We need a flat battery cart for moving heavy loads around a factory hall, with no rails and no fixed route. Someone walks beside it and steers with a handset, by radio or on a cable. The buyers are press shops moving tools and coils between bays. They run the carts themselves and pay for their own repairs, so their fitters must reach whatever wears or fails with ordinary tools and a crane. It's a middle-priced product, about 100 a year.

It carries 5 t at 15 m/min, indoors, on level concrete with dust and swarf. Loads measure up to 3 m by 1.8 m, are set down by crane and stand on 100 mm timber bearers. A short heavy one can put its whole weight on the middle of the deck. Keep the cart within 4 m long and 2.25 m wide, with nothing fixed to it higher than 600 mm. It has to pass over floor fittings 40 mm high and turn round inside an 8 m bay. When the operator lets go of the button, it stops within 300 mm. A dead cart must be towable. The empty cart must hang from a 3 t crane. Stay with 48 V and 3 kW of drive in all, which the buyers' electricians know from their other trucks. I want three hours' driving on a charge, and a full recharge within 12 hours from a 230 V, 16 A socket.

We're steel fabricators: we cut, weld, machine and paint. Two limits to design around: the laser table can't take a deck-sized sheet, and our moulding shop can't do walls over 8 mm.

**Design reasoning**

**1. What the brief asks in forces**

I allow 2.6 t for the cart, so 7.6 t (74.6 kN) rolls, or 18.6 kN a wheel with the load centred. In reverse the casters swing forward, and each drive wheel takes 74.6 × 1.52 / 2.72 / 2 = 20.8 kN. At 2% rolling resistance it needs 1.5 kN of push. Turning from rest under full load is harder and sizes the drives. The other hard case is 49 kN on the middle of the deck.

**2. Steering without lifting the deck**

Two driven wheels stand at the rear, each with its own motor, and two free casters at the front. The speed difference steers.

- A steered turntable axle loses. Its wheels sweep under the main beams, so the beams must pass above them: 300 wheel + 13 gap + 200 beam + 100 cross beam + 12 deck + 40 rim = 665 mm, over the 600 limit.
- Drives amidships with a caster at each corner put six wheels on the floor, and the drives then need springing to keep their grip.

The track is 1500 and the drive axle lies 2560 from the caster swivels. With one drive wheel held, the far corner sweeps √(1750² + 2950²) = 3430 mm.

Wheels are 300 in diameter. The reducer has a radius of 95, so a 250 wheel would leave only 30 mm under it.

**3. A frame that passes between the wheels**

Two I-beams, 200 high with 100 × 25 flanges and 12 webs, run at x ±335. Six 100 × 60 × 8 channels cross above them and carry the deck.

With the casters swung forward the span is 2.72 m. Then 49 × 2.72 / 4 = 33 kN m, or 16.7 a beam, and 16.7 / 419 cm³ = 40 MPa from the payload, in S355. The bottom flanges stop at y -1180, which leaves 17 mm to the circle of 312 that a caster wheel sweeps. Ahead of that point the top flange and web work alone: about 15.4 kN × 380 mm = 5.9 kN m, and 5.9 / 91 cm³ = 65 MPa. The cross beams carry the load out to the wheels. The front one gets most with a caster swung 60° outward from straight ahead: 13.6 kN × 464 mm = 6.3 kN m, and 6.3 / 48.6 cm³ = 130 MPa.

The deck is 12 mm S235 in three butt-welded plates, the largest 1900 × 1230, to suit the laser table. A 40 mm rim keeps the timber bearers aboard.

A towing eye, 15 thick, stands out from the front band and takes a rigid bar with a jaw and a 20 mm pin. Slings on the lifting lugs couldn't hold back a cart whose brakes are released. The hardest pull is a tow with the brakes left on, 2 × 1500 / 0.8 / 0.15 = 25 kN, because the reducers' losses add to the brakes. The band's top wall leads it into the deck: 25 kN / (200 × 4) = 31 MPa, and about 225 more in bending because the eye's middle lies 9.5 below the wall's. That is over the 235 of S235, so the band needs a thicker wall behind the eye. The eye reaches 52 out, no further than the lamps.

**4. A battery hatch in the worst-loaded place**

Eight 6 V, 225 Ah lead-acid blocks weigh 272 kg. Low in the middle they keep the wheel loads even, but the hatch above them must then carry 5 t. It is deck plate on four S355 ribs, 12 × 50. If two ribs take everything over a 300 mm length, each sees 12.25 kN × 213 mm = 2.6 kN m, about 220 MPa. The hatch rests on four teeth at each edge, and battery gas leaves between them. It weighs 40 kg and has a lifting eye.

**5. Drive units that come out whole**

- **Torque:** 9.55 N m × 94 × 0.8 = 718 N m at each wheel, and 1400 for a minute. The reducer is rated 820 and 1600.
- **Speed:** 1500 / 94 × π × 0.3 = 15 m/min.
- **Turning:** a loaded caster resists swivelling with an estimated 200 N m. Over its 160 trail that is 1.25 kN sideways, so 2 × 1.25 × 2.56 = 6.4 kN m, plus about 1 for the drive treads. The drives give 2 × 718 / 0.15 × 0.75 = 7.2 kN m rated and 14 for a minute. A full-load turn from rest therefore uses the minute rating.
- **Shaft:** 42CrMo4, with a spherical roller bearing on each side of the wheel, 201 apart. 20.8 × 0.201 / 4 = 1.05 kN m, 49 MPa of bending in the 60 seat. A brake held against a tow twists the 45 reducer seat with 1880 / 17.9 cm³ = 105 MPa. Both are before the keyways. An overhung wheel would load the reducer's own bearings instead. The outer bearing locates the shaft and the inner one floats.
- **Torque arm:** the reducer hangs on the shaft, and an arm with a rubber bush holds it from turning. Driving gives 1400 / 0.228 = 6.1 kN, of the bush's 7, but a brake held against a tow gives 1880 / 0.228 = 8.2, and the gear motor's weight about 0.5 more. A stronger bush is needed.
- **Brake:** spring-applied, 16 × 94 = 1500 N m at the wheel, and 1500 / 0.8 = 1880 when the wheel drives the motor. That is over the reducer's 1600, so a weaker brake or a larger reducer must be chosen. Its latching release lever ends 43 mm inside the side skirt, within reach from below, so a dead cart can be made to roll.

Eight housing bolts, the bush bolt and the cables free a whole drive.

**6. Casters in a shallow space**

From the fork's crown to the deck there are 96 mm, too little for a kingpin with spaced bearings. A slewing ring 35 high takes weight and tilt together: 18.6 × 0.16 = 3 kN m, of 12 allowed. A shim above each caster is chosen so that all four wheels bear.

**7. Electrics that slide out**

The control box runs on ball slides and draws out 500 mm at the rear. A fixed box under the deck would mean working through the hatch, over the battery. Two drag chains carry its cables. No cable crosses a wheel or a swivel.

The motors draw 80 A together at rated load, behind a 200 A post fuse and a 150 A main fuse. Stop buttons at both ends of the cart and on each handset act on two channels. With one at the rear only, someone ahead of the cart would have to pass its 3.5 m to reach it. The front one sits in a skirt, and its cable runs along the left web. Releasing the travel button drops the brakes after 0.4 to 0.7 s, whatever the logic board's software does.

**8. How the pieces are made at 100 carts a year**

- **Sections and bars:** sawn and welded, the end rims bent first. Threads for skirts, wheel units and trays are cut after welding.
- **Plates:** laser-cut when thin and plasma-cut when thick, with bearing and bush seats machined afterwards.
- **Skirts:** 3 mm sheet in ten panels on M6 screws, so a dented one is replaced alone.
- **Wheel cores and bearing housings:** sand-cast steel, four housings and four cores a cart. Draft is 4° in the cores and 1.5° on the housings.
- **Treads:** polyurethane (TPU) in two coats of 7.5 mm, because one 15 mm wall exceeds the moulding limit.
- **Shafts and axles:** turned, tempered, and ground on their seats.
- **Bought:** motors, reducers, brakes, bearings, slewing rings, slides, chains, battery, switchgear and handsets.

**9. Order of assembly**

1. Weld the beams, cross beams and gussets, then the wheel pads, bands, deck, towing eye, rim and skirt posts. Paint.
2. Build each drive on the bench, lift it until its dowels enter the pad, then bolt the housings and the torque arm's bush.
3. Build each caster and bolt it up with its shim.
4. Fit the charger, horn and slides, then the wired control box from the rear, then both trays.
5. Lower the battery blocks through the hatch opening, pack and clamp them.
6. Fit feet, skirts, lamps and hatch.

For service, the battery comes out through the hatch and the controls at the rear. Drives and casters drop out below with the cart raised. It must then rest on stands, not hang from the crane, while anyone works beneath. Four stands, 500 high and for 2 t each, are set out on the floor first, and the crane lowers the empty cart onto them, so nobody reaches under a hanging cart. They bear under the bottom flanges at the gussets 910 ahead of the cart's middle and 550 behind it. The weight lies about 110 behind the middle, and 210 with both casters out, so it stays between them. The skirts' lower edge is then at 462, and a caster, 416 high, passes under it. Four lifting lugs sit behind openings in the side skirts. Screw feet steady the parked cart while a crane loads it.

**10. Check against the brief**

| Target | Verdict |
|---|---|
| 5 t, also on the middle | Beams and hatch ribs hold by calculation; the hatch's edge and the teeth under it are to be proof-loaded |
| 15 m/min | Met, 15 at rated motor speed |
| Load 3 × 1.8 m | Met, 3488 × 1988 inside the rim |
| 4 × 2.25 m, 600 high | Met: 3604 over the lamps, 2007 over the screws, 511 at the hatch eye |
| 40 mm floor fittings | Met, 50 under the raised feet |
| Turn in 8 m | Sweep is 6.9 m, and 7.3 if bumpers fill the 4 m (2 × √(1.75² + 3.2²)); full-load turning to be tested |
| Stop in 300 mm | About 190 before the brakes bite (0.25 m/s × 0.75 s); the braking distance is to be tested |
| Towable when dead | The brakes release by hand, which leaves 1.5 kN of rolling resistance and the drag of the motors. With the brakes left on, 25 kN overloads the band behind the towing eye, which must be thickened, and the reducers and torque arms' bushes, for which section 5 names the changes. The bar goes on before the brakes are released. Towing is to be tested, at no more than 15 m/min, because the wheels turn the motors |
| 3 t crane | 2.6 t estimated; to be weighed |
| 48 V, 3 kW | Met, two motors of 1.5 kW |
| 3 h driving | 10.8 kWh against 0.4 kW at the wheels on level floor; to be tested. At full motor power it is at most 10.8 / 3.84 = 2.8 h, and less because lead-acid blocks give less at high current |
| Recharge in 12 h | 225 Ah × 1.2 / 25 A = 10.8 h, but the current tapers toward the end. The charging curve has to be worked out, and a stronger charger fitted if it passes 12 h; to be tested |
| Dust and swarf | Bearings are sealed; swarf can fall through the hatch's 4 mm gap onto the battery, whose terminals are insulated; the brakes' friction faces lie open and need a dust ring; to be tested |
| Repairs with ordinary tools and a crane | Battery lifts out and controls draw out; drives and casters need the cart raised and a jack to lower them. A worn drive wheel must be pressed off its shaft, which ordinary tools can't do, so a spare shaft must be offered with its wheel, bearings and housings fitted; to be tested |
| Middle price | Not costed; to be worked out for 100 a year |

**Weak spots**

- The hatch eye stands 61 above the deck, so a load needs its bearers, and they must stand beside the eye.
- Away from the hatch, short bearers must lie over cross beams, because the deck plate between them spans up to 600. Nobody can see those beams from above, so ribs must be welded under the wide spans; their size has to be worked out, and their weight comes off the 0.4 t left to the crane's limit.
- The wheels have no springs. On a bad floor two opposite wheels can carry nearly everything, 37 kN each. Treads, bearings, frame and braking have still to be worked out for that.
- There are no encoders, so the operator corrects the course.
- There is no obstacle sensor. Both ends must get contact bumpers that stop the cart on the stop buttons' two channels but still let it back away from whoever it has pinned. Their travel has to be worked out from the tested braking distance, within the 396 mm of length still free, and they must clear the control box as it draws out, the stop buttons and the towing bar.

Neither the ribs nor the bumpers are drawn in the model that follows yet. Both hold up its release, because they protect people beside the cart.

design.py (build123d, millimetres) builds the pieces and their assembly, and ends with product, the parts list, where each made piece names the folder of its shop programs. Its other words: bodies: what moves as one, the first standing still; joins: how the copies of a body hold; joints: a tree, each at 0 in the pose drawn; after: joints that move first; holds_by: the pair that keeps a setting, or hand, or load; loose: taken away before the rest moves; loops: pins that close a linkage; couples: gears, screws, belts and cables; rolls: how it runs on the floor; cables: drawn only; order: each copy with the way it comes from, and how far; show: about six seconds of the product at work; along: threaded on before the wire is fixed; limp: a chain's hinge; carries: the load of its use; yearly: how many are made in a year; spec: the ratings, loads, sizes and flows of such a product; drives: what moves each axis; tools: tool points with their payload; unit: two parts of one bought reducer or screw. Part 1 of 4:

FILE: design.py
"""Trackless battery transfer cart, 5 t. X runs across, Y along with the front at -Y, Z up; the left side is +X."""

import math

from build123d import *


# Body
LENGTH, WIDTH, DECK_Z, DECK_T, CORNER_R = 3500, 2000, 450, 12, 50
BAND_H, BAND_W, BAND_T = 90, 50, 4
RIM_H, RIM_T, RIM_LEG, RIM_EDGE = 40, 6, 150, 1
CORNER_T = 5
SKIRT_Z, SKIRT_T, SKIRT_GAP = 100, 3, 2
EDGE_BREAK = 0.3  # on the cut edges of skirts, corner posts, hatch, hatch opening, box lid and cable tray; it is made before painting and is not drawn
SIDE_X, END_Y = WIDTH / 2, LENGTH / 2
INNER_X, INNER_Y = SIDE_X - BAND_W, END_Y - BAND_W
BAND_Z, UNDER_DECK = DECK_Z - BAND_H, DECK_Z - DECK_T
BAY_Y, BAY_L = 50, 1000
SEAMS_Y = (BAY_Y - BAY_L / 2, BAY_Y + BAY_L / 2)
DECK_JOINTS_Y = (SEAMS_Y[0] - 20, SEAMS_Y[1] + 20)  # three butt-welded plates fit the laser's table
HATCH_W, HATCH_L, HATCH_R, HATCH_GAP, HATCH_HOLE, HATCH_HOLE_IN = 600, 550, 8, 4, 12, 25
HATCH_RIB, HATCH_RIB_Y = (540, 50, 12), (-225, -75, 75, 225)
LEDGE, LEDGE_TOOTH, LEDGE_BACK = (40, 12, 490), 40, 14  # the hatch lies on four teeth at each edge; between them the battery's gas leaves by 70 cm2 of seam and holes
EYE_D, EYE_RING, EYE_WIRE, EYE_NECK, EYE_SHANK = 10, 42, 7, 19, 30
POCKET_Y, POCKET_L, POCKET_H, POCKET_R = 930, 170, 88, 12
LUG_T, LUG_X, LUG_Z, LUG_HOLE, LUG_R = 20, (895, 994), 274, 32, 20
VENT_Z, VENT_R, VENT_W, VENT_TOP, VENT_EAR, VENT_SLIT, VENT_HUB = 230, 72, 184, 50, 26, 4, 34
VENT_ARC_R, VENT_ARC_W, VENT_WINDOW, VENT_BRIDGE = 50, 11, (48, 22), 6
LAMP_X, LAMP_Z, LAMP_D, LAMP_BASE, LAMP_H, LAMP_STUD, LAMP_PITCH = -165, 380, 70, 16, 52, 16, 1.5
HITCH_W, HITCH_T, HITCH_AT, HITCH_R, HITCH_HOLE, HITCH_ROOT = 200, 15, 28, 24, 22, 8  # the towing eye reaches no further out than the lamps
FRONT_STOP = (165, 216)  # x and z of the front stop button, level with its cable
FOOT_X, FOOT_Y, FOOT_Z, FOOT_D, FOOT_THREAD, FOOT_PITCH, FOOT_HEAD, FOOT_L = 940, 1685, 50, 80, 20, 2.5, 28, 150
REMOTE_AT, REMOTE_TURN, REMOTE = (58, 1618), -10, (130, 46, 44)
REMOTE_STOP, REMOTE_KEY_AT = (REMOTE[0] / 2 - 18, -REMOTE[1] / 2, 30), (-55, 1562)
PENDANT_AT, PENDANT, PENDANT_SLEEVE, PLUG_AT, PLUG_L = (-365, 1395), (64, 260, 48), 95, (-200, 1515), 55

# Skirt screws and what they go into
SCREW_Z, TAB_SCREW_Z, SKIRT_HOLE = (120, 333), 345, 7
POST_W, SEAM_POST_W, POST_T, TAB_H = 40, 80, 10, 35
SEAM_SCREW, TAB_Y = 18, (808, 1055)
RAIL, RAIL_T = 40, 15
FOOT_PLATE_T = 20
OPENING_X = 280  # half the opening for the control box
INLET_X, INLET_HOLE = 420, 40.4  # the mains comes in beside the control box, not through it
EDGE_X, EDGE_Y = INNER_X - POST_W / 2, INNER_Y - POST_W / 2
RAILS = {  # from, to, screws
    "front side": (POST_W - INNER_Y, SEAMS_Y[0] - SEAM_POST_W / 2, (-1230, -790)),
    "middle side": (SEAMS_Y[0] + SEAM_POST_W / 2, SEAMS_Y[1] - SEAM_POST_W / 2, (BAY_Y,)),
    "rear side": (SEAMS_Y[1] + SEAM_POST_W / 2, INNER_Y - POST_W, (940, 1335)),
    "front end": (SEAM_POST_W / 2, INNER_X - POST_W, (485,)),
    "rear end": (OPENING_X + POST_W, INNER_X - POST_W, (610,)),
}
SKIRTS = {  # from, to, columns of two screws, side of the pocket and vent
    "front side": (SKIRT_GAP - INNER_Y, SEAMS_Y[0] - SKIRT_GAP / 2, (-EDGE_Y, SEAMS_Y[0] - SEAM_SCREW), -1),
    "middle side": (SEAMS_Y[0] + SKIRT_GAP / 2, SEAMS_Y[1] - SKIRT_GAP / 2, (SEAMS_Y[0] + SEAM_SCREW, SEAMS_Y[1] - SEAM_SCREW), 0),
    "rear side": (SEAMS_Y[1] + SKIRT_GAP / 2, INNER_Y - SKIRT_GAP, (SEAMS_Y[1] + SEAM_SCREW, EDGE_Y), 1),
    "front end": (SKIRT_GAP / 2, INNER_X - SKIRT_GAP, (SEAM_SCREW, EDGE_X), 0),
    "rear end": (OPENING_X, INNER_X - SKIRT_GAP, (OPENING_X + POST_W / 2, EDGE_X), 0),
}

# Frame
CROSS_H, CROSS_W, CROSS_T = 100, 60, 8
BEAM_X, BEAM_L, BEAM_H, FLANGE_W, FLANGE_T, WEB_T = 335, 3360, 200, 100, 25, 12
BOTTOM_Y = (-1180, BEAM_L / 2)  # the bottom flanges end short of the casters' sweep
BEAM_TOP = UNDER_DECK - CROSS_H
BEAM_Z = BEAM_TOP - BEAM_H
DRIVE_BAY_Y = (POCKET_Y + CROSS_W / 2, 1480)  # the backs of the two cross beams at each axle
CASTER_BAY_Y = (-1560, -DRIVE_BAY_Y[0])
BAY_BACKS_Y = (SEAMS_Y[0] + CROSS_W / 2, SEAMS_Y[1] - CROSS_W / 2)
BEARER_X = HATCH_W / 2 + LEDGE[0] / 2 + CROSS_W
GUSSET_T, GUSSET_REACH, GUSSET_SNIPE = 10, 195, 15
GUSSET_Y = (-1610, -910, SEAMS_Y[0], BAY_Y, SEAMS_Y[1], 910, 1530)
GROMMET_HOLE, GROMMET_Y, GROMMET_Z = 25, {"motor": 786, "brake": 620, "mains": 1640}, 262
CLIP_Y, CLIP_Z = (-1600, -1100, -600, -100, 400, 850, 1100, 1450), 230

# Wheels
WHEEL_D, WHEEL_W, TREAD_W, TREAD_EDGE = 300, 120, 118, 3
COAT_T = 7.5  # the polyurethane is moulded on in two coats, not cast in one
AXLE_Y, AXLE_Z, TRACK = 1200, WHEEL_D / 2, 1500
BASE_D = WHEEL_D - 2 * COAT_T
CORE_D, CORE_RIM, CORE_WEB, CORE_DRAFT, CORE_FILLET = BASE_D - 2 * COAT_T, 16, 26, 4, 8
DRIVE_HUB, CASTER_HUB = 100, 132

# Drive unit
PAD_T, PAD_X, PAD_LAP, DOWEL_HOLE, DOWEL_LEAD = 25, (400, 885), 30, 10.2, 2
PAD_Z = BEAM_TOP - PAD_T
RIB_T, DRIVE_RIB_X = 12, (500, 700, 800)
HOUSING_AT, HOUSING_BOSS, HOUSING_W, HOUSING_WEB, HOUSING_NECK = 95, 140, 50, 28, 116
HOUSING_H, FOOTING_L, FOOTING_W, FOOTING_T, DRAFT = PAD_Z - AXLE_Z, 310, 64, 25, 1.5
HOUSING_BOLTS, HOUSING_DOWELS, DOWEL_D, DOWEL_L, SPOT_D, SPOT_DEPTH = (-134, -96, 96, 134), (-40, 40), 10, 30, 34, 2
BEARING_D, BEARING_OD, BEARING_W = 55, 100, 25  # spherical roller bearing 22211
SEAT_FIT, RING_PRESS, PRESS = 0.03, 0.04, 0.05  # m6 seats; P7 bores where an outer ring is pressed in, H7 at the nominal size elsewhere
# The seals' lips point outward: they keep dirt out, and lift at about 0.5 bar to let surplus grease pass.
SEAT_DEPTH, SEAL_OD, SEAL_W, COLLAR_D = 33, 90, 10, 70  # shaft seal 70 x 90 x 10
GREASE_Z = HOUSING_W / 2 - SEAT_DEPTH + BEARING_W / 2
LAND_D, COVER_SEAL_OD, COVER_SEAL_W = 50, 72, 8  # shaft seal 50 x 72 x 8
COVER_D, COVER_T, COVER_PCD, COVER_ROOM, END_COVER_H = 136, 12, 120, 88, 18
WHEEL_SEAT, WHEEL_KEY, WHEEL_KEYWAY, HUB_KEYWAY = 60, (18, 11, 100), 7, 4.4  # DIN 6885
REDUCER_SEAT, REDUCER_KEY, REDUCER_KEYWAY = 45, (14, 9, 100), 5.5  # DIN 6885
NUT_THREAD, NUT_PITCH, NUT_D, NUT_H, RELIEF_D, RELIEF_W = 50, 1.5, 70, 14, 47.5, 4
CLIP_GROOVE_D, CLIP_T, CLIP_GROOVE_W = 52, 2, 2.15  # DIN 471 for a shaft of 55
WASHER_D, WASHER_T, END_BOLT_L = 60, 16, 45
# Stations along the drive shaft, outward from the wheel's middle
HOUSING_FACE = HOUSING_AT + HOUSING_W / 2
FIXED_BEARING = HOUSING_FACE - SEAT_DEPTH
FREE_BEARING = -FIXED_BEARING - 2 - BEARING_W
REDUCER_AT, HOLLOW_L = -216, 140
SHAFT_FROM, SHAFT_TO = REDUCER_AT - HOLLOW_L / 2 + 2, FIXED_BEARING + BEARING_W + NUT_H + 2
REDUCER_X = TRACK / 2 + REDUCER_AT
REDUCER_R, REDUCER_W, REDUCER_NOSE, REDUCER_PCD, HOLLOW_D, RATIO = 95, 128, 184, 130, 65, 94
MOTOR_D, MOTOR_L, MOTOR_FLANGE, MOTOR_FLANGE_T, MOTOR_PCD, MOTOR_SPIGOT, MOTOR_SHAFT = 160, 290, 190, 14, 215, 180, 28  # IEC 60072 flange FF215, cut square
MOTOR_SHAFT_L, REDUCER_FLANGE_T = 60, 18
MOTOR_Y = AXLE_Y - REDUCER_NOSE
TERMINAL_BOX = (80, 60, 80)
BRAKE_D, BRAKE_L, BRAKE_PCD, BRAKE_BORE = 128, 57.4, 112, 20
BRAKE_LEADS_R, BRAKE_LEADS_H = 40, 6
RELEASE_L, RELEASE_Z, RELEASE_SWITCH = 420, 35, (24, 16, 16)  # the hand release points outward, to where a hand reaches it under the skirt
RELEASE_SWITCH_R = (BRAKE_D + RELEASE_SWITCH[0]) / 2 - 2
ARM_T, ARM_EYE, ARM_EYE_R, BUSH_D, BUSH_L = 20, (200, 110), 44, 60, 56
BUSH_OUTER_L, BUSH_BOLT_L = 50, 80
ARM_X = REDUCER_X - REDUCER_W / 2 - ARM_T
TORQUE_LUG_W, FLAT_WASHER_T = 80, 3

# Caster
# A loaded wheel resists swivelling with 200 N m. Over a trail of 160 the two casters ask 6 kN m of yaw, and the drive treads 1; the drives give 7.2, and 14 for a minute.
CASTER_X, TRAIL, TREAD_CROWN = 660, 160, 500
SWIVEL_Y = -AXLE_Y - TRAIL
CROWN_D, CROWN_T, CROWN_Z, CROWN_SEAT, CROWN_SEAT_D, DRAIN_D, DRAIN_PCD = 270, 30, 312, 3, 184, 7, 120
LEG_T, LEG_GAP, LEG_TOP, LEG_R = 20, 140, 160, 42
SLEW_BORE, SLEW_OD, SLEW_H, SLEW_RING_H, SLEW_GAP = 145, 250, 35, 30, 2  # four-point slewing ring 145 x 250 x 35; the rings are staggered
SLEW_RACE, SLEW_BALL, SLEW_BALLS, SLEW_SEAL_H, SLEW_LIP = 197, 14, 36, 4, 0.3
SLEW_INNER_PCD, SLEW_OUTER_PCD, SLEW_SCREWS, SLEW_FIT = 165, 228, 12, 0.1
SLEW_Z = CROWN_Z + CROWN_T - CROWN_SEAT
SWIVEL_FLANGE, SWIVEL_FLANGE_T, SWIVEL_BOSS, SWIVEL_BOSS_H, SWIVEL_SPIGOT_H, SWIVEL_COLLAR, SWIVEL_BORE = 370, 20, 190, 7, 4, 5, 100
SWIVEL_BOLTS = [(x, y) for x in (-140, 140) for y in (-80, 80)]  # a socket passes the crown and the axle's ends
SWIVEL_Z, SHIM_T = SLEW_Z + SLEW_H + SWIVEL_BOSS_H + SWIVEL_FLANGE_T, 2  # the shim is chosen so that all four wheels bear
CASTER_PAD_W, CASTER_PAD_T, CASTER_PAD_Z = 400, 20, SWIVEL_Z + SHIM_T
AXLE_D, AXLE_SPACER_D, CASTER_BEARING_W, CASTER_CORE_BORE = 45, 56, 25, 88  # ball bearing 6309-2RS
FORK_X = LEG_GAP / 2 + LEG_T
AXLE_HEAD, AXLE_END, TOMMY_D, TOMMY_Z = 50, WHEEL_W / 2 + FORK_X - 1, 10, -40

# Battery
# The tray takes blocks up to the 264 x 183 of BCI size GC2. Foam strips are pushed into the air gaps once the blocks are in; every post lies under the hatch's opening.
BLOCK, BLOCK_POST, POST_H, BLOCK_HANDLE = (260, 180, 250), (80, -60), 20, (120, 20, 36)
BLOCK_GAP, PACKING, PACKING_R, DIVIDER = 10, (120, 275, 12), 15, (20, 25, 740)
BLOCK_PITCH = BLOCK[1] + BLOCK_GAP
TRAY_T, TRAY_ANGLE, ANGLE_T = 4, 50, 8
TRAY = (2 * (BLOCK[0] + BLOCK_GAP + TRAY_T) + DIVIDER[0], 4 * BLOCK[1] + 3 * BLOCK_GAP + 2 * TRAY_T, 54)
TRAY_Z = BEAM_Z - TRAY[2]
TRAY_BOLT_X, TRAY_BOLT_Y, TRAY_ANGLE_L = 310, (-300, -100, 100, 300), 700
BLOCK_Z, BLOCK_X = TRAY_Z + TRAY_T, (BLOCK[0] + DIVIDER[0]) / 2
BLOCK_Y = [BAY_Y + (row - 1.5) * BLOCK_PITCH for row in range(4)]
CLAMP_W, CLAMP_T, CLAMP_PAD_L, CLAMP_PAD_T = 60, 10, 100, 3  # one bar on both tie rods, so it cannot turn; it stays 20 from the posts
TIE_L, TIE_Z, TIE_Y = 275, BLOCK_Z + 3, (BLOCK_PITCH, -BLOCK_PITCH)

# Control box
BOX, BOX_T, LID_LIP, LID_PLAY = (500, 440, 190), 2, 12, 2  # with the box drawn out, the lid's short lip lifts clear under the rear lamp
PANEL_RECESS = 50  # handle, keys, aerial and stop button all stay behind the rear face
BOX_Y = END_Y - PANEL_RECESS - BOX[1] / 2
BOX_BACK = BOX_Y - BOX[1] / 2
LID = (BOX[0] + 2 * (BOX_T + LID_PLAY), BOX[1] + 2 * (BOX_T + LID_PLAY), LID_LIP)
LID_TOP, LID_TAB, LID_TAB_Y, LID_HOLE = BOX[2] + BOX_T, (25, 25, 4), 150, 7  # the lid lies flat on the box's rim and on four tabs
LID_SCREWS = [(x * (BOX[0] / 2 - BOX_T - LID_TAB[0] / 2), y * LID_TAB_Y) for x in (1, -1) for y in (1, -1)]
HANDLE_L, HANDLE_H, HANDLE_D, HANDLE_Z = 160, 40, 12, 35
SLIDE_L, SLIDE_H, SLIDE_W, SLIDE_T, SLIDE_STEP, SLIDE_BALL = 500, 53, 19, 2, 5, 4.5  # full-extension ball slide 53 x 500
SLIDE_X, SLIDE_Y, SLIDE_Z = BOX[0] / 2 + SLIDE_W, END_Y - 5, 35  # the cabinet rail's back and outer end; its height above the box's floor
CABINET_SCREWS, DRAWER_SCREWS = (60, 260, 460), (80, 265, 450)  # from the slide's outer end
DRAWER_NUTS = [(SLIDE_Y - back - BOX_Y, SLIDE_Z) for back in DRAWER_SCREWS]  # y and z on each side wall
SHIM, SHIM_SLOT, SHIMS = (40, 60, 0.5), 25, 4  # one to seven shims hang on each screw of a cabinet rail: they take up the welded frame's 1.5 either way, and set the slides parallel
SLIDE_BEARER_X = SLIDE_X + SHIMS * SHIM[2]
SLIDE_BEARER = (50, BEAM_X - FLANGE_W / 2 - SLIDE_BEARER_X, 480)
BEARER_L, CHARGER, CHARGER_Y, CHARGER_FIX, CHARGER_MAINS_X, CHARGER_OUTPUT_X, HORN_X = 750, (300, 200, 90), 790, (130, 80), -100, -20, 225
BEARER_Y = (CHARGER_Y - CHARGER_FIX[1], CHARGER_Y + CHARGER_FIX[1])
SPREADER, SPREADER_Y, SPREADER_FIX = (420, 300, 8), -20, [(x, y) for x in (-90, 90) for y in (-100, 100)]
GEAR_Z = BOX_T + SPREADER[2]
GEAR = {  # places on the spreader, size, mounting holes
    "controller": ([(150, -80), (-150, -80)], (100, 150, 50), [(x, y) for x in (-42, 42) for y in (-68, 68)]),
    "fuse": ([(-55, -85)], (32, 120, 30), [(0, -52), (0, 52)]),
    "contactor": ([(5, -85)], (54, 120, 42), [(0, -52), (0, 52)]),
    "bus bar": ([(60, -85)], (26, 120, 30), [(0, -52), (0, 52)]),
    "fuse block": ([(-95, 50)], (36, 90, 30), [(0, -37), (0, 37)]),
    "converter": ([(-155, 68)], (70, 110, 36), [(0, -48), (0, 48)]),
    "receiver": ([(155, 68)], (70, 110, 44), [(0, -48), (0, 48)]),
}
GEAR_FOOT, STUD_H = 4, 12
TERMINALS = {  # on top of each unit: x, y, diameter
    "controller": {"M1": (12, -40, 12), "M2": (36, -40, 12), "B+": (-32, -5, 12), "B-": (-8, 20, 12), "signals": (24, 44, 22)},
    "fuse": {"in": (0, -25, 14), "out": (0, 25, 14)},
    "contactor": {"out": (0, -25, 14), "in": (0, 25, 14), "coil+": (-18, 0, 6), "coil-": (18, 0, 6), "aux in": (-18, 30, 6), "aux out": (18, 30, 6)},
    "fuse block": {"charger in": (8, -15, 10), "charger out": (-8, -15, 10), "control in": (8, 15, 10), "control out": (-8, 15, 10)},
    "bus bar": {"battery": (0, -33, 14), "left": (0, -11, 14), "right": (0, 11, 14), "control": (0, 33, 14)},
    "converter": {"in": (0, -25, 18), "out": (0, 25, 18)},
    "receiver": {"signals": (0, -25, 22), "aerial": (0, 25, 8)},
}
DEVICE_DEPTH = {"stop": 47, "gauge": 45, "key": 50, "isolator": 64, "pendant": 14, "inlet": 40, "aerial": 14}
BOARD, BOARD_AT, BOARD_FIX, STANDOFF_H = (180, 100, 1.6), (20, 55), [(x, y) for x in (-85, 0, 85) for y in (-45, 45)], 10
BOARD_PLUGS = {"supply": (-72, -41), "front lamp": (-54, -42), "horn": (-40, -42), "rear lamp": (-26, -42), "front stop": (-12, -42), "contactor": (16, -42), "right brake": (50, -42), "left brake": (66, -42),
               "right thermal": (82, -18), "left thermal": (82, -8), "charger": (82, -28),
               "right controller": (-68, 42), "left controller": (-46, 42), "key": (-24, 42), "pendant": (18, 42), "receiver": (44, 42), "stops": (68, 42)}
PANEL_Z, BUTTON_HOLE = 95, 22.3  # IEC 60947-5-1 panel hole
PANEL = {"stop": (-190, PANEL_Z, BUTTON_HOLE), "gauge": (-115, PANEL_Z, 52.4), "key": (-45, PANEL_Z, BUTTON_HOLE), "isolator": (35, PANEL_Z, BUTTON_HOLE),
         "pendant": (115, PANEL_Z, 16.2), "aerial": (190, PANEL_Z, 16.2)}
GLAND_HOLE, GLAND_Z, GLAND_L, GLAND_PITCH = 20.4, (100, 140), 27, 22.5
GLAND_PLATE_Y, GLAND_PLATE_T, GLAND_PLATE_Z, GLAND_PLATE_W = 1010, 4, (-5, 95, 170), 550  # its foot, the underside of its wings, its top
CABLE_TRAY, CABLE_TRAY_T, CABLE_TRAY_Y = (TRAY[0], 720, 44), 3, 1350
EARTH_Z, STUD_L, STUD_FLANGE, EARTH_WASHER_T = 205, 16, 1, 1.6
LUG_L, LUG_SLEEVE, LUG_TONGUE, LUG_BARREL = 21.5, 10.5, 0.8, 4.9
POST_FUSE, POST_FUSE_GRIP = (30, 60, 30), 14

# Cable chains
# Two chains 25 x 77, R75, carry the cables to the control box. Their lower runs lie in the cable tray, under the box; drawing the box out by 500 lifts 250 of the 322 that lie there.
CHAIN_X, CHAIN_PITCH, CHAIN_INSIDE, CHAIN_OUTSIDE, CHAIN_PLAY = 80, 46, (77, 25), (93, 35), 0.2
CHAIN_BEND, CHAIN_RUN, CHAIN_PIN = 5, 7, 12  # links in the bend and in the lower run
CHAIN_R, CHAIN_BAR = CHAIN_PITCH / 2 / math.sin(math.pi / 2 / CHAIN_BEND), (CHAIN_OUTSIDE[1] - CHAIN_INSIDE[1]) / 2
CHAIN_END_L, CHAIN_NOSE, CHAIN_FIX = 50, CHAIN_OUTSIDE[1] / 2 + 0.5, [(34, y) for y in (-25, 25)]  # from an end's pin
TOW_Y, TOW_T, TOW_W, TOW_LEG = BOX_BACK - 145, 5, 420, 40  # the moving ends' pins, and the plate that carries them
ANCHOR_Y, ANCHOR_Z = TOW_Y + CHAIN_RUN * CHAIN_PITCH, TRAY_Z + CABLE_TRAY_T + CHAIN_OUTSIDE[1] / 2
TOW_Z = ANCHOR_Z + 2 * CHAIN_R
LANES = {1: ("minus", "rear lamp", "left brake", "horn", "left motor 1", "left motor 2"), -1: ("plus", "front lamp", "right brake", "charger output", "right motor 2", "right motor 1")}  # in each chain, from the cart's middle outward
LANE_PITCH, TURN_X, PLATE_GLANDS_X = 12.5, 150, 200  # behind the fixed ends the cables turn about TURN_X, and run forward in the tray to the gland plate
LANE_OF = {name: (side, k - (len(names) - 1) / 2, GLAND_Z[1 - k % 2]) for side, names in LANES.items() for k, name in enumerate(names)}  # side, lanes from the chain's middle, the glands' height
GLANDS = {name: (side * (CHAIN_X + k * GLAND_PITCH), z) for name, (side, k, z) in LANE_OF.items()}
PLATE_GLANDS = {name: (side * (PLATE_GLANDS_X - k * GLAND_PITCH), z) for name, (side, k, z) in LANE_OF.items()}

# Standard fasteners
PITCH = {3: 0.5, 4: 0.7, 5: 0.8, 6: 1, 8: 1.25, 10: 1.5, 12: 1.75, 16: 2, 20: 2.5}
CLEAR = {3: 3.4, 4: 4.5, 5: 5.5, 6: 6.6, 8: 9, 10: 11, 12: 13.5, 16: 17.5, 20: 22}
HEXAGON = {6: (10, 4, 5.2), 8: (13, 5.3, 6.8), 10: (16, 6.4, 8.4), 12: (18, 7.5, 10.8), 16: (24, 10, 14.8), 20: (30, 12.5, 18)}  # across flats, head, nut
GREASE_NIPPLE_D = 6  # thread, major diameter
GREASE_NIPPLE_DEEP = 5.5  # length of the thread
GREASE_NIPPLE_AF = 7  # hexagon, across flats
GREASE_NIPPLE_BODY = 3  # height of the hexagon
GREASE_NIPPLE_ANGLE = 0  # the head's lean from the thread's axis
GREASE_NIPPLE_Z = 3  # height at which the head's axis leaves the thread's
GREASE_NIPPLE_OUT = 0  # along the head's axis to its foot
GREASE_NIPPLE_HEAD = 6.5  # diameter of the head's bead, which the coupler grips
CLINCH = {5: (8.7, 2, 6.4)}  # body, its height, shank

LOW, HIGH = (Align.CENTER, Align.CENTER, Align.MIN), (Align.CENTER, Align.CENTER, Align.MAX)
UP, DOWN, LEFT, RIGHT, REAR, FRONT = (0, 0, 1), (0, 0, -1), (1, 0, 0), (-1, 0, 0), (0, 1, 0), (0, -1, 0)
SIDES = (1, -1)
CORNERS = [(1, 1), (-1, 1), (-1, -1), (1, -1)]


def at(origin, z=UP, x=None):
    """The place whose Z points along z and whose X along x."""
    return Location(Plane(origin, x_dir=x or (REAR if abs(z[0]) == 1 else LEFT), z_dir=z))


def ring_of(pcd, count, start=45):
    return [(pcd / 2 * math.cos(math.radians(start + 360 * k / count)), pcd / 2 * math.sin(math.radians(start + 360 * k / count))) for k in range(count)]


def rod(d, low, high, mode=Mode.ADD, centres=((0, 0),)):
    """Upright cylinders on the part being built."""
    with Locations(*[(x, y, low) for x, y in centres]):
        Cylinder(d / 2, high - low, align=LOW, mode=mode)


def drill(points, along, d, depth, point=False):
    """Holes from these points into the part being built; a blind one ends in the drill's point."""
    with Locations(*[at(p, along) for p in points]):
        Cylinder(d / 2, depth, align=LOW, mode=Mode.SUBTRACT)
        if point:
            with Locations((0, 0, depth)):
                Cone(d / 2, 0, 0.3 * d, align=LOW, mode=Mode.SUBTRACT)


def tap(points, along, d, thread, depth, pitch=None):
    drill(points, along, d, thread)
    drill(points, along, round(d - (pitch or PITCH[d]), 1), depth, point=True)


def half_section(corners):
    """The sketch of a turned piece. A corner is (diameter, z), or (diameter, z, chamfer)."""
    points, outline = [Vector(c[0] / 2, c[1]) for c in corners], []
    for k, corner in enumerate(corners):
        near = (points[k - 1], points[(k + 1) % len(points)]) if len(corner) > 2 else ()
        outline += [points[k] + (p - points[k]).normalized() * corner[2] for p in near] or [points[k]]
    with BuildSketch(Plane.XZ) as section:
        Polygon(*[(p.X, p.Y) for p in outline], align=None)
    return section.sketch


def turned(corners):
    with BuildPart() as piece:
        revolve(half_section(corners), Axis.Z)
    return piece.part


def sleeve(bore, outside, length, edge=0.5):
    return turned([(bore, 0, edge), (outside, 0, edge), (outside, length, edge), (bore, length, edge)])


def flat_bar(w, h, length, holes=(), d=0):
    """A bar along Z, w along X and h along Y; holes (x, z) go through h."""
    with BuildPart() as bar:
        Box(w, h, length)
        if holes:
            drill([(x, h / 2, z) for x, z in holes], FRONT, d, h)
    return bar.part


def channel(length):
    with BuildPart() as beam:
        with BuildSketch():
            Rectangle(CROSS_H, CROSS_W, align=(Align.CENTER, Align.MIN))
            with Locations((0, CROSS_T)):
                Rectangle(CROSS_H - 2 * CROSS_T, CROSS_W, align=(Align.CENTER, Align.MIN), mode=Mode.SUBTRACT)
        extrude(amount=length / 2, both=True)
    return beam.part


def angle_bar(length, holes, d):
    """An angle along Z with its heel on the axis; holes (x, z) go through the leg along X."""
    with BuildPart() as bar:
        with BuildSketch():
            Rectangle(TRAY_ANGLE, ANGLE_T, align=Align.MIN)
            Rectangle(ANGLE_T, TRAY_ANGLE, align=Align.MIN)
        extrude(amount=length / 2, both=True)
        drill([(x, 0, z) for x, z in holes], REAR, d, ANGLE_T)
    return bar.part


def box_section(w, h, wall, length):
    with BuildPart() as tube:
        with BuildSketch():
            RectangleRounded(w, h, wall)
            Rectangle(w - 2 * wall, h - 2 * wall, mode=Mode.SUBTRACT)
        extrude(amount=length / 2, both=True)
    return tube.part


def pan_sizes(size, t):
    """For a pan folded at a radius of t: half the floor between the bends, half a bend's length, half a wall's length, and the height at which a wall widens."""
    return [s / 2 - 2 * t for s in size[:2]], [s / 2 - 3 * t for s in size[:2]], [s / 2 - t - 0.3 for s in size[:2]], 3 * t


def pan(size, t):
    """A floor on z = 0 with four walls folded up, relieved at the corners."""
    floor, bend, wall, shoulder = pan_sizes(size, t)
    with BuildPart() as folded:
        with BuildSketch():
            Rectangle(2 * floor[0], 2 * bend[1])
            Rectangle(2 * bend[0], 2 * floor[1])
        extrude(amount=t)
        for k, out in ((0, LEFT), (0, RIGHT), (1, REAR), (1, FRONT)):
            across = Plane((0, 0, 0), x_dir=out, z_dir=Vector(out).cross(Vector(UP)))
            with BuildSketch(across):
                with Locations((floor[k], 2 * t)):
                    Circle(2 * t)
                    Circle(t, mode=Mode.SUBTRACT)
                    Rectangle(2 * t, 2 * t, align=(Align.MIN, Align.MAX), mode=Mode.INTERSECT)
                with Locations((floor[k] + t, 2 * t)):
                    Rectangle(t, shoulder - 2 * t, align=Align.MIN)
            extrude(amount=bend[1 - k], both=True)
            with BuildSketch(across):
                with Locations((floor[k] + t, shoulder)):
                    Rectangle(t, size[2] - shoulder, align=Align.MIN)
            extrude(amount=wall[1 - k], both=True)
    return folded.part


# Frame


def make_top_flange():
    return flat_bar(FLANGE_W, FLANGE_T, BEAM_L)


def tray_bolts_y():
    return [middle + y for middle in (BAY_Y, CABLE_TRAY_Y) for y in TRAY_BOLT_Y]


def bottom_flange_holes():
    return [(BEAM_X - TRAY_BOLT_X, y - sum(BOTTOM_Y) / 2) for y in tray_bolts_y()]


def make_bottom_flange():
    return flat_bar(FLANGE_W, FLANGE_T, BOTTOM_Y[1] - BOTTOM_Y[0], bottom_flange_holes(), 12)


def make_web():
    middle = BEAM_Z + BEAM_H / 2
    with BuildPart() as web:
        Box(BEAM_H - 2 * FLANGE_T, WEB_T, BEAM_L)
        drill([(GROMMET_Z - middle, WEB_T / 2, y) for y in GROMMET_Y.values()], FRONT, GROMMET_HOLE, WEB_T)
        drill([(CLIP_Z - middle, WEB_T / 2, y) for y in CLIP_Y], FRONT, 6, WEB_T)
    return web.part


def make_cross_beam():
    return channel(2 * INNER_X)


def make_bay_bearer():
    return channel(BAY_BACKS_Y[1] - BAY_BACKS_Y[0])


def make_outrigger():
    return channel(INNER_X - BEARER_X)


def make_gusset():
    """It fills the main beam's outer side and reaches out under a cross beam; the origin lies on the web, on the bottom flange."""
    clear, flange, s = BEAM_H - 2 * FLANGE_T, (FLANGE_W - WEB_T) / 2, GUSSET_SNIPE
    with BuildPart() as gusset:
        with BuildSketch():
            Polygon((s, 0), (flange - 5, 0), (GUSSET_REACH, clear - 5), (GUSSET_REACH, clear + FLANGE_T), (flange + s, clear + FLANGE_T), (flange, clear), (s, clear), (0, clear - s), (0, s), align=None)
        extrude(amount=GUSSET_T)
    return gusset.part


def drive_pad_holes(along):
    return [(x, y) for x in (-HOUSING_AT, HOUSING_AT) for y in along]


def make_drive_pad():
    """The origin lies over the wheel's middle; it is turned over for the right side."""
    x0, x1 = (x - TRACK / 2 for x in PAD_X)
    y0, y1 = DRIVE_BAY_Y[0] - PAD_LAP - AXLE_Y, DRIVE_BAY_Y[1] + PAD_LAP - AXLE_Y
    with BuildPart() as pad:
        with BuildSketch():
            with Locations(((x0 + x1) / 2, (y0 + y1) / 2)):
                RectangleRounded(x1 - x0, y1 - y0, 15)
        extrude(amount=PAD_T)
        rod(16, 0, PAD_T, Mode.SUBTRACT, drive_pad_holes(HOUSING_BOLTS))
        rod(DOWEL_HOLE, 0, PAD_T, Mode.SUBTRACT, drive_pad_holes(HOUSING_DOWELS))
        chamfer(pad.edges().filter_by(GeomType.CIRCLE).group_by(SortBy.RADIUS)[0], DOWEL_LEAD)
    return pad.part


def make_drive_rib():
    return flat_bar(RIB_T, CROSS_H, DRIVE_BAY_Y[1] - DRIVE_BAY_Y[0])


def make_torque_lug():
    """The origin is the bolt's hole."""
    high = HOUSING_H - ARM_EYE[1]
    with BuildPart() as lug:
        with BuildSketch() as outline:
            with Locations((0, high)):
                Rectangle(TORQUE_LUG_W, high + 30, align=(Align.CENTER, Align.MAX))
            fillet(outline.vertices().group_by(Axis.Y)[0], 25)
            Circle(8, mode=Mode.SUBTRACT)
        extrude(amount=LUG_T)
    return lug.part


def make_caster_pad():
    """The origin lies on the swivel's axis."""
    with BuildPart() as pad:
        with BuildSketch():
            with Locations((0, sum(CASTER_BAY_Y) / 2 - SWIVEL_Y)):
                Rectangle(CASTER_PAD_W, CASTER_BAY_Y[1] - CASTER_BAY_Y[0])
            Circle(SWIVEL_BOSS / 2 + 2, mode=Mode.SUBTRACT)
        extrude(amount=CASTER_PAD_T)
        rod(20, 0, CASTER_PAD_T, Mode.SUBTRACT, SWIVEL_BOLTS)
    return pad.part


def make_caster_rib():
    return flat_bar(RIB_T, CROSS_H, CASTER_BAY_Y[1] - CASTER_BAY_Y[0])


def make_lifting_lug():
    """It hangs under a cross beam and the side band; the origin is its lower inner corner."""
    w, step = LUG_X[1] - LUG_X[0], INNER_X - LUG_X[0]
    with BuildPart() as lug:
        with BuildSketch() as outline:
            Polygon((0, 0), (w, 0), (w, BAND_Z - LUG_Z), (step, BAND_Z - LUG_Z), (step, BEAM_TOP - LUG_Z), (0, BEAM_TOP - LUG_Z), align=None)
            fillet(outline.vertices().group_by(Axis.Y)[0], LUG_R)
            with Locations((w - LUG_HOLE / 2 - LUG_T, LUG_HOLE / 2 + LUG_T)):
                Circle(LUG_HOLE / 2, mode=Mode.SUBTRACT)
        extrude(amount=LUG_T)
    return lug.part


def make_towing_eye():
    """Its root lies on the front band's face, at y = 0, and Y points forward."""
    with BuildPart() as eye:
        with BuildSketch():
            with BuildLine():
                Polyline((-HITCH_R, HITCH_AT), (-HITCH_W / 2, HITCH_ROOT), (-HITCH_W / 2, 0), (HITCH_W / 2, 0), (HITCH_W / 2, HITCH_ROOT), (HITCH_R, HITCH_AT))
                ThreePointArc((HITCH_R, HITCH_AT), (0, HITCH_AT + HITCH_R), (-HITCH_R, HITCH_AT))
            make_face()
            with Locations((0, HITCH_AT)):
                Circle(HITCH_HOLE / 2, mode=Mode.SUBTRACT)
        extrude(amount=HITCH_T)
    return eye.part


# Deck, band and rim


def make_side_band():
    return box_section(BAND_H, BAND_W, BAND_T, 2 * INNER_Y)


def make_end_band():
    with BuildPart() as band:
        add(box_section(BAND_H, BAND_W, BAND_T, 2 * INNER_X))
        drill([(LAMP_Z - BAND_Z - BAND_H / 2, BAND_W / 2, LAMP_X)], FRONT, LAMP_STUD, BAND_W)
    return band.part


def make_band_cap():
    with BuildPart() as cap:
        Box(BAND_H - 2 * BAND_T, BAND_W - 2 * BAND_T, BAND_T, align=LOW)  # it shuts a band's end
    return cap.part


def make_corner_post():
    with BuildPart() as post:
        with BuildSketch():
            Circle(CORNER_R)
            Circle(CORNER_R - CORNER_T, mode=Mode.SUBTRACT)
            Rectangle(CORNER_R, CORNER_R, align=Align.MIN, mode=Mode.INTERSECT)
        extrude(amount=DECK_Z - SKIRT_Z)
    return post.part


def make_corner_cap():
    with BuildPart() as cap:
        with BuildSketch():
            Circle(CORNER_R - CORNER_T)
            Rectangle(CORNER_R, CORNER_R, align=Align.MIN, mode=Mode.INTERSECT)
        extrude(amount=DECK_T)
    return cap.part


def make_foot_plate():
    """It fills the corner behind the skirt posts; the origin is the corner's centre. Turned over, it fits the next corner."""
    inside = CORNER_R - SKIRT_T - POST_T
    with BuildPart() as plate:
        with BuildSketch():
            Circle(CORNER_R - CORNER_T)
            Rectangle(CORNER_R, CORNER_R, align=Align.MIN, mode=Mode.INTERSECT)
            Polygon((-POST_W, -POST_W), (inside, -POST_W), (inside, 0), (0, inside), (-POST_W, inside), align=None)
            with Locations((FOOT_X - INNER_X, FOOT_Y - INNER_Y)):
                Circle(FOOT_THREAD / 2, mode=Mode.SUBTRACT)
        extrude(amount=FOOT_PLATE_T)
    return plate.part


def deck_plate(y0, y1):
    with BuildPart() as plate:
        Box(2 * INNER_X, y1 - y0, DECK_T, align=LOW)
    return plate.part


def make_front_deck():
    return deck_plate(-INNER_Y, DECK_JOINTS_Y[0])


def make_rear_deck():
    return deck_plate(DECK_JOINTS_Y[1], INNER_Y)


def make_middle_deck():
    with BuildPart() as plate:
        add(deck_plate(*DECK_JOINTS_Y))
        with BuildSketch():
            RectangleRounded(HATCH_W, HATCH_L, HATCH_R)
        extrude(amount=DECK_T, mode=Mode.SUBTRACT)
    return plate.part


def make_hatch():
    with BuildPart() as hatch:
        with BuildSketch():
            RectangleRounded(HATCH_W - 2 * HATCH_GAP, HATCH_L - 2 * HATCH_GAP, HATCH_R - HATCH_GAP)
            Circle(CLEAR[EYE_D] / 2, mode=Mode.SUBTRACT)
            with GridLocations(HATCH_W - 2 * HATCH_HOLE_IN, HATCH_L - 2 * HATCH_HOLE_IN, 2, 2):
                Circle(HATCH_HOLE / 2, mode=Mode.SUBTRACT)
        extrude(amount=DECK_T)
    return hatch.part


def make_hatch_rib():
    """Its bevelled ends lead the hatch in between the ledges; the origin is the middle of its upper edge."""
    with BuildPart() as rib:
        with BuildSketch() as outline:
            Rectangle(*HATCH_RIB[:2], align=(Align.CENTER, Align.MAX))
            chamfer(outline.vertices().group_by(Axis.Y)[0], HATCH_RIB[1] / 2)
        extrude(amount=HATCH_RIB[2])
    return rib.part


def make_hatch_ledge():
    """Its back is welded under the deck, and a tooth stands out at each rib's place; the origin lies under the opening's edge, and Y points outward."""
    wide, t, length = LEDGE
    with BuildPart() as ledge:
        with BuildSketch() as outline:
            with Locations((0, wide / 2)):
                Rectangle(length, LEDGE_BACK, align=(Align.CENTER, Align.MAX))
            with Locations(*[(x, 0) for x in HATCH_RIB_Y]):
                Rectangle(LEDGE_TOOTH, wide)
            fillet(outline.vertices().filter_by(lambda v: v.Y < wide / 2 - 1), t / 2)
        extrude(amount=t)
    return ledge.part


def make_side_rim():
    with BuildPart() as rim:
        with BuildSketch():
            RectangleRounded(RIM_T, RIM_H, RIM_EDGE)
        extrude(amount=INNER_Y - RIM_LEG, both=True)
    return rim.part


def make_end_rim():
    """A flat bar bent round both corners; the origin lies between the corners' centres, at half height."""
    r = CORNER_R - RIM_T / 2
    with BuildPart() as rim:
        with BuildLine():
            FilletPolyline((INNER_X + r, -RIM_LEG), (INNER_X + r, r), (-INNER_X - r, r), (-INNER_X - r, -RIM_LEG), radius=r)
        with BuildSketch(Plane((INNER_X + r, -RIM_LEG, 0), x_dir=LEFT, z_dir=REAR)):
            RectangleRounded(RIM_T, RIM_H, RIM_EDGE)
        sweep()
    return rim.part


# Skirts


def post_holes(columns):
    return [(x, z - (SKIRT_Z + BAND_Z) / 2) for x in columns for z in SCREW_Z]


def make_edge_post():
    return flat_bar(POST_W, POST_T, BAND_Z - SKIRT_Z, post_holes([0]), 6)


def make_seam_post():
    return flat_bar(SEAM_POST_W, POST_T, BAND_Z - SKIRT_Z, post_holes([-SEAM_SCREW, SEAM_SCREW]), 6)


def make_pocket_tab():
    return flat_bar(POST_W, POST_T, TAB_H, [(0, TAB_SCREW_Z - BAND_Z + TAB_H / 2)], 6)


def rail_holes(name):
    start, end, screws = RAILS[name]
    return [(0, s - (start + end) / 2) for s in screws]


def rail(name):
    return flat_bar(RAIL, RAIL_T, RAILS[name][1] - RAILS[name][0], rail_holes(name), 6)


def make_front_side_rail():
    return rail("front side")


def make_middle_side_rail():
    return rail("middle side")


def make_rear_side_rail():
    return rail("rear side")


def make_front_end_rail():
    return rail("front end")


def make_rear_end_rail():
    return rail("rear end")


def skirt_screws(name):
    """Where a skirt's screws stand: along the cart's side or end, and above the floor."""
    _, _, columns, pocket = SKIRTS[name]
    return [(s, z) for s in columns for z in SCREW_Z] + [(s, SCREW_Z[0]) for s in RAILS[name][2]] + [(pocket * y, TAB_SCREW_Z) for y in TAB_Y if pocket]


def wheel_vent():
    """Slots in the shape of a wheel under its bracket, held by bridges."""
    with BuildSketch() as slit:
        for inset, mode in ((0, Mode.ADD), (VENT_SLIT, Mode.SUBTRACT)):
            r, half, top, ear = VENT_R + VENT_SLIT / 2 - inset, VENT_W / 2 + VENT_SLIT / 2 - inset, VENT_TOP + VENT_SLIT / 2 - inset, VENT_TOP - VENT_EAR + inset / 2
            with BuildLine():
                Polyline((r, 0), (r, ear - 12), (half, ear), (half, top), (-half, top), (-half, ear), (-r, ear - 12), (-r, 0))
                ThreePointArc((-r, 0), (0, -r), (r, 0))
            make_face(mode=mode)
        with Locations((0, VENT_TOP)):
            Rectangle(VENT_WINDOW[0] + 2 * VENT_BRIDGE, 2 * VENT_SLIT, mode=Mode.SUBTRACT)
        with PolarLocations(VENT_R, 4, start_angle=180, angular_range=180, endpoint=True):
            Rectangle(3 * VENT_SLIT, VENT_BRIDGE, mode=Mode.SUBTRACT)
    with BuildSketch() as vent:
        Circle(VENT_ARC_R + VENT_ARC_W / 2)
        Circle(VENT_ARC_R - VENT_ARC_W / 2, mode=Mode.SUBTRACT)
        with Locations((0, -4)):
            Rectangle(VENT_W, VENT_R, align=(Align.CENTER, Align.MAX), mode=Mode.INTERSECT)
        Rectangle(VENT_BRIDGE, 2 * VENT_R, mode=Mode.SUBTRACT)
        Circle(VENT_HUB / 2)
        with Locations((0, VENT_TOP + VENT_SLIT / 2)):
            Rectangle(*VENT_WINDOW, align=(Align.CENTER, Align.MAX))
        add(slit.sketch)
    return vent.sketch


def skirt(name):
    """X runs along the cart's side or end, Y up from the floor."""
    start, end, _, pocket = SKIRTS[name]
    with BuildPart() as sheet:
        with BuildSketch():
            with Locations((start, SKIRT_Z)):
                RectangleRounded(end - start, BAND_Z - SKIRT_GAP - SKIRT_Z, 2, align=Align.MIN)
            with Locations(*skirt_screws(name)):
                Circle(SKIRT_HOLE / 2, mode=Mode.SUBTRACT)
            if pocket:
                with Locations((pocket * POCKET_Y, BAND_Z)):
                    RectangleRounded(POCKET_L, 2 * POCKET_H, POCKET_R, mode=Mode.SUBTRACT)
                with Locations((pocket * AXLE_Y, VENT_Z)):
                    add(wheel_vent(), mode=Mode.SUBTRACT)
        extrude(amount=SKIRT_T)
    return sheet.part


def make_front_side_skirt():
    return skirt("front side")


def make_middle_side_skirt():
    return skirt("middle side")


def make_rear_side_skirt():
    return skirt("rear side")


def make_front_end_skirt():
    return skirt("front end")


def make_rear_end_skirt():
    return skirt("rear end")


def make_front_stop_skirt():
    with BuildPart() as sheet:
        add(skirt("front end"))
        rod(BUTTON_HOLE, 0, SKIRT_T, Mode.SUBTRACT, [FRONT_STOP])
    return sheet.part


def make_inlet_skirt():
    with BuildPart() as sheet:
        add(skirt("rear end"))
        rod(INLET_HOLE, 0, SKIRT_T, Mode.SUBTRACT, [(INLET_X, GROMMET_Z)])
    return sheet.part


# Wheels


def core_recess(hub, beyond=0):
    """The cast hollows on both sides of a wheel's web, run out `beyond` the faces."""
    top, lean = WHEEL_W / 2 + beyond, math.tan(math.radians(CORE_DRAFT))
    inner, outer, deep = hub / 2, CORE_D / 2 - CORE_RIM, (WHEEL_W - CORE_WEB) / 2
    with BuildSketch(Plane.XZ) as recess:
        Polygon((inner - beyond * lean, top), (inner + deep * lean, CORE_WEB / 2), (outer - deep * lean, CORE_WEB / 2), (outer + beyond * lean, top), align=None)
        fillet(recess.vertices().group_by(Axis.Y)[0], CORE_FILLET)
        mirror(about=Plane.XZ)
    return recess.sketch


def make_drive_wheel_core():
    half = WHEEL_W / 2
    with BuildPart() as core:
        revolve(half_section([(WHEEL_SEAT, -half, 1), (CORE_D, -half, 1), (CORE_D, half, 1), (WHEEL_SEAT, half, 1)]), Axis.Z)
        revolve(core_recess(DRIVE_HUB), Axis.Z, mode=Mode.SUBTRACT)
        Box(WHEEL_SEAT / 2 + HUB_KEYWAY, WHEEL_KEY[0], WHEEL_W, align=(Align.MIN, Align.CENTER, Align.CENTER), mode=Mode.SUBTRACT)
    return core.part


def make_caster_wheel_core():
    half, seat, floor = WHEEL_W / 2, BEARING_OD - RING_PRESS, WHEEL_W / 2 - CASTER_BEARING_W
    with BuildPart() as core:
        revolve(half_section([(CASTER_CORE_BORE, -floor), (seat, -floor), (seat, -half, 1), (CORE_D, -half, 1), (CORE_D, half, 1), (seat, half, 1), (seat, floor), (CASTER_CORE_BORE, floor)]), Axis.Z)
        revolve(core_recess(CASTER_HUB), Axis.Z, mode=Mode.SUBTRACT)
    return core.part


def make_tread_base():
    """The first coat, on all four wheels."""
    half = TREAD_W / 2
    return turned([(CORE_D, -half), (BASE_D, -half), (BASE_D, half), (CORE_D, half)])


def make_drive_tread():
    half = TREAD_W / 2
    with BuildPart() as tread:
        revolve(half_section([(BASE_D, -half), (WHEEL_D, -half), (WHEEL_D, half), (BASE_D, half)]), Axis.Z)
        fillet(tread.edges().filter_by(GeomType.CIRCLE).group_by(SortBy.RADIUS)[-1], TREAD_EDGE)
    return tread.part


def make_caster_tread():
    half = TREAD_W / 2
    edge = WHEEL_D / 2 - TREAD_CROWN + math.sqrt(TREAD_CROWN**2 - half**2)
    with BuildPart() as tread:
        with BuildSketch(Plane.XZ) as section:
            with BuildLine():
                Polyline((edge, half), (BASE_D / 2, half), (BASE_D / 2, -half), (edge, -half))
                ThreePointArc((edge, -half), (WHEEL_D / 2, 0), (edge, half))
            make_face()
            fillet(section.vertices().group_by(Axis.X)[-1], TREAD_EDGE)
        revolve(axis=Axis.Z)
    return tread.part

# Drive unit


def make_drive_shaft():
    seat, wheel, land_to = BEARING_D + SEAT_FIT, WHEEL_SEAT + PRESS, REDUCER_AT + HOLLOW_L / 2
    step, groove, collar, relief = FREE_BEARING - 6, FREE_BEARING - CLIP_GROOVE_W, FREE_BEARING + BEARING_W, FIXED_BEARING + BEARING_W - 2
    with BuildPart() as shaft:
        revolve(half_section([
            (0, SHAFT_FROM), (REDUCER_SEAT - 0.03, SHAFT_FROM, 1), (REDUCER_SEAT - 0.03, land_to), (LAND_D, land_to, 0.8), (LAND_D, step), (seat, step, 1),
            (seat, groove), (CLIP_GROOVE_D, groove), (CLIP_GROOVE_D, FREE_BEARING), (seat, FREE_BEARING), (seat, collar), (COLLAR_D, collar, 1.5),
            (COLLAR_D, -WHEEL_W / 2, 0.5), (wheel, -WHEEL_W / 2), (wheel, WHEEL_W / 2 - 2, 1), (seat, WHEEL_W / 2 - 2), (seat, relief, 1),
            (RELIEF_D, relief), (RELIEF_D, relief + RELIEF_W), (NUT_THREAD, relief + RELIEF_W), (NUT_THREAD, SHAFT_TO, 1.2), (0, SHAFT_TO)]), Axis.Z)
        for d, (w, _, length), depth, middle in ((WHEEL_SEAT, WHEEL_KEY, WHEEL_KEYWAY, 0), (REDUCER_SEAT, REDUCER_KEY, REDUCER_KEYWAY, REDUCER_AT)):
            with BuildSketch(Plane((d / 2 - depth, 0, middle), x_dir=UP, z_dir=LEFT)):
                SlotOverall(length, w)
            extrude(amount=2 * depth, mode=Mode.SUBTRACT)
        tap([(0, 0, SHAFT_FROM)], UP, 16, 32, 40)
    return shaft.part


def housing_blank(stock=0):
    """The casting: boss, web and footing, drafted from the middle plane, with `stock` on the faces that are machined. Y points to the pad."""
    lean = math.tan(math.radians(DRAFT))
    with BuildPart() as blank:
        with BuildSketch():
            Circle(HOUSING_BOSS / 2 + HOUSING_W / 2 * lean)
        extrude(amount=HOUSING_W / 2 + stock, both=True, taper=DRAFT)
        with BuildSketch():
            Rectangle(HOUSING_NECK, HOUSING_H - FOOTING_T / 2, align=(Align.CENTER, Align.MIN))
        extrude(amount=HOUSING_WEB / 2, both=True, taper=DRAFT)
        with BuildSketch():
            with Locations((0, HOUSING_H - FOOTING_T)):
                Rectangle(FOOTING_L, FOOTING_T + stock + 1, align=(Align.CENTER, Align.MIN))
        extrude(amount=FOOTING_W / 2, both=True, taper=DRAFT)
        cheeks = [f for f in blank.faces().filter_by(Plane.XY) if abs(abs(f.center().Z) - HOUSING_WEB / 2) < 0.01]
        roots = blank.edges().filter_by(lambda e: abs(e.center().Y + FOOTING_T - HOUSING_H) < 1 and abs(abs(e.center().X) - HOUSING_NECK / 2) < 1)
        fillet([e for f in cheeks for e in f.edges() if abs(e.center().X) < HOUSING_NECK / 4] + roots, 6)
    return blank.part


def make_bearing_housing():
    """The cover goes on +Z, the wheel runs at -Z."""
    half, seat, seal, under = HOUSING_W / 2, BEARING_OD, SEAL_OD, HOUSING_H - FOOTING_T
    with BuildPart() as housing:
        add(housing_blank())
        split(bisect_by=Plane((0, HOUSING_H, 0), z_dir=FRONT))
        revolve(half_section([(0, -half), (seal + 2, -half), (seal, 1 - half), (seal, half - SEAT_DEPTH), (seat, half - SEAT_DEPTH), (seat, half - 1), (seat + 2, half), (0, half)]), Axis.Z, mode=Mode.SUBTRACT)
        tap([(x, y, half) for x, y in ring_of(COVER_PCD, 4)], DOWN, 8, 18, 23)
        drill([(x, HOUSING_H, 0) for x in HOUSING_BOLTS], FRONT, CLEAR[16], FOOTING_T)
        drill([(x, under, 0) for x in HOUSING_BOLTS], REAR, SPOT_D, SPOT_DEPTH)
        drill([(x, HOUSING_H, 0) for x in HOUSING_DOWELS], FRONT, DOWEL_D - 0.02, 22, point=True)
        drill([(HOUSING_BOSS / 2 + 1, 0, GREASE_Z)], RIGHT, 6, 10)
        drill([(HOUSING_BOSS / 2 + 1, 0, GREASE_Z)], RIGHT, 5, 25)
    return housing.part


def make_end_cover():
    """Its spigot clamps the fixed bearing's outer ring; the flange lies on z = 0."""
    spigot, d = BEARING_W - SEAT_DEPTH, BEARING_OD - 0.05
    with BuildPart() as cover:
        revolve(half_section([(0, COVER_T), (COVER_ROOM, COVER_T), (COVER_ROOM, spigot, 0.5), (d, spigot, 1), (d, 0), (COVER_D, 0, 0.5), (COVER_D, COVER_T, 1), (BEARING_OD, COVER_T), (BEARING_OD, END_COVER_H, 2), (0, END_COVER_H)]), Axis.Z)
        rod(CLEAR[8], 0, COVER_T, Mode.SUBTRACT, ring_of(COVER_PCD, 4))
    return cover.part


def make_seal_cover():
    """Its short spigot leaves the inner bearing free to float; the flange lies on z = 0."""
    d, seal = BEARING_OD - 0.05, COVER_SEAL_OD
    with BuildPart() as cover:
        revolve(half_section([(seal, 2), (COVER_ROOM, 2), (COVER_ROOM, -4, 0.5), (d, -4, 1), (d, 0), (COVER_D, 0, 0.5), (COVER_D, COVER_T, 1), (seal, COVER_T, 1)]), Axis.Z)
        rod(CLEAR[8], 0, COVER_T, Mode.SUBTRACT, ring_of(COVER_PCD, 4))
    return cover.part


def make_wheel_spacer():
    return sleeve(BEARING_D + 0.08, COLLAR_D, FIXED_BEARING - WHEEL_W / 2, 1)


def make_end_washer():
    return sleeve(CLEAR[16], WASHER_D, WASHER_T)


def make_torque_arm():
    with BuildPart() as arm:
        with BuildSketch():
            reach, turn = math.hypot(*ARM_EYE), math.degrees(math.atan2(ARM_EYE[1], ARM_EYE[0]))
            big = REDUCER_PCD / 2 + 20
            lean = math.acos((big - ARM_EYE_R) / reach)
            flanks = [(x + r * math.cos(lean), way * r * math.sin(lean)) for way, x, r in ((-1, 0, big), (-1, reach, ARM_EYE_R), (1, reach, ARM_EYE_R), (1, 0, big))]
            Polygon(*flanks, align=None, rotation=turn)
            Circle(big)
            Circle(HOLLOW_D / 2 + 8, mode=Mode.SUBTRACT)
            with Locations(ARM_EYE):
                Circle(ARM_EYE_R)
                Circle(BUSH_D / 2, mode=Mode.SUBTRACT)
            with Locations(*ring_of(REDUCER_PCD, 4)):
                Circle(CLEAR[12] / 2, mode=Mode.SUBTRACT)
        extrude(amount=ARM_T)
    return arm.part


# Caster


def slew_holes(pcd):
    return ring_of(pcd, SLEW_SCREWS, 180 / SLEW_SCREWS)


def make_swivel_housing():
    """Its spigot centres the slewing ring's inner ring; the flange's upper face, which lies on the shim, is z = 0."""
    under, spigot = -SWIVEL_FLANGE_T - SWIVEL_BOSS_H, SLEW_BORE - SLEW_FIT
    with BuildPart() as housing:
        revolve(half_section([
            (SWIVEL_BORE, under - SWIVEL_SPIGOT_H, 1), (spigot, under - SWIVEL_SPIGOT_H, 1), (spigot, under), (SWIVEL_BOSS, under, 1), (SWIVEL_BOSS, -SWIVEL_FLANGE_T), (SWIVEL_FLANGE, -SWIVEL_FLANGE_T, 1),
            (SWIVEL_FLANGE, 0, 1), (SWIVEL_BOSS, 0), (SWIVEL_BOSS, SWIVEL_COLLAR, 1), (SWIVEL_BORE, SWIVEL_COLLAR, 1)]), Axis.Z)
        rod(CLEAR[20], -SWIVEL_FLANGE_T, 0, Mode.SUBTRACT, SWIVEL_BOLTS)
        rod(CLEAR[10], under, SWIVEL_COLLAR, Mode.SUBTRACT, slew_holes(SLEW_INNER_PCD))
    return housing.part


def make_caster_shim():
    with BuildPart() as shim:
        rod(SWIVEL_FLANGE, 0, SHIM_T)
        rod(SWIVEL_BOSS + 2, 0, SHIM_T, Mode.SUBTRACT)
        rod(CLEAR[20], 0, SHIM_T, Mode.SUBTRACT, SWIVEL_BOLTS)
    return shim.part


def make_fork_crown():
    """The slewing ring's outer ring sits in its groove; four holes drain its middle."""
    seat, floor = SLEW_OD + SLEW_FIT, CROWN_T - CROWN_SEAT
    with BuildPart() as crown:
        revolve(half_section([(0, 0), (CROWN_D, 0), (CROWN_D, CROWN_T), (seat, CROWN_T, 1), (seat, floor), (CROWN_SEAT_D, floor), (CROWN_SEAT_D, CROWN_T), (0, CROWN_T)]), Axis.Z)
        tap([(x, y, floor) for x, y in slew_holes(SLEW_OUTER_PCD)], DOWN, 10, 18, 21)
        rod(DRAIN_D, 0, CROWN_T, Mode.SUBTRACT, ring_of(DRAIN_PCD, 4))
    return crown.part


def leg_plate(bore):
    """The origin is the axle's hole; X points back, Y up."""
    high, front, back = CROWN_Z - AXLE_Z, -TRAIL - LEG_TOP / 2, LEG_TOP / 2 - TRAIL
    with BuildPart() as leg:
        with BuildSketch() as outline:
            Polygon((-LEG_R, -LEG_R), (LEG_R, -LEG_R), (LEG_R, LEG_R), (back, high), (front, high), (front, high - 30), align=None)
            fillet(outline.vertices().filter_by(lambda v: v.Y < high / 2), LEG_R - 6)
            Circle(bore / 2 + 0.02, mode=Mode.SUBTRACT)
        extrude(amount=LEG_T)
    return leg.part


def make_fork_leg():
    return leg_plate(AXLE_D)
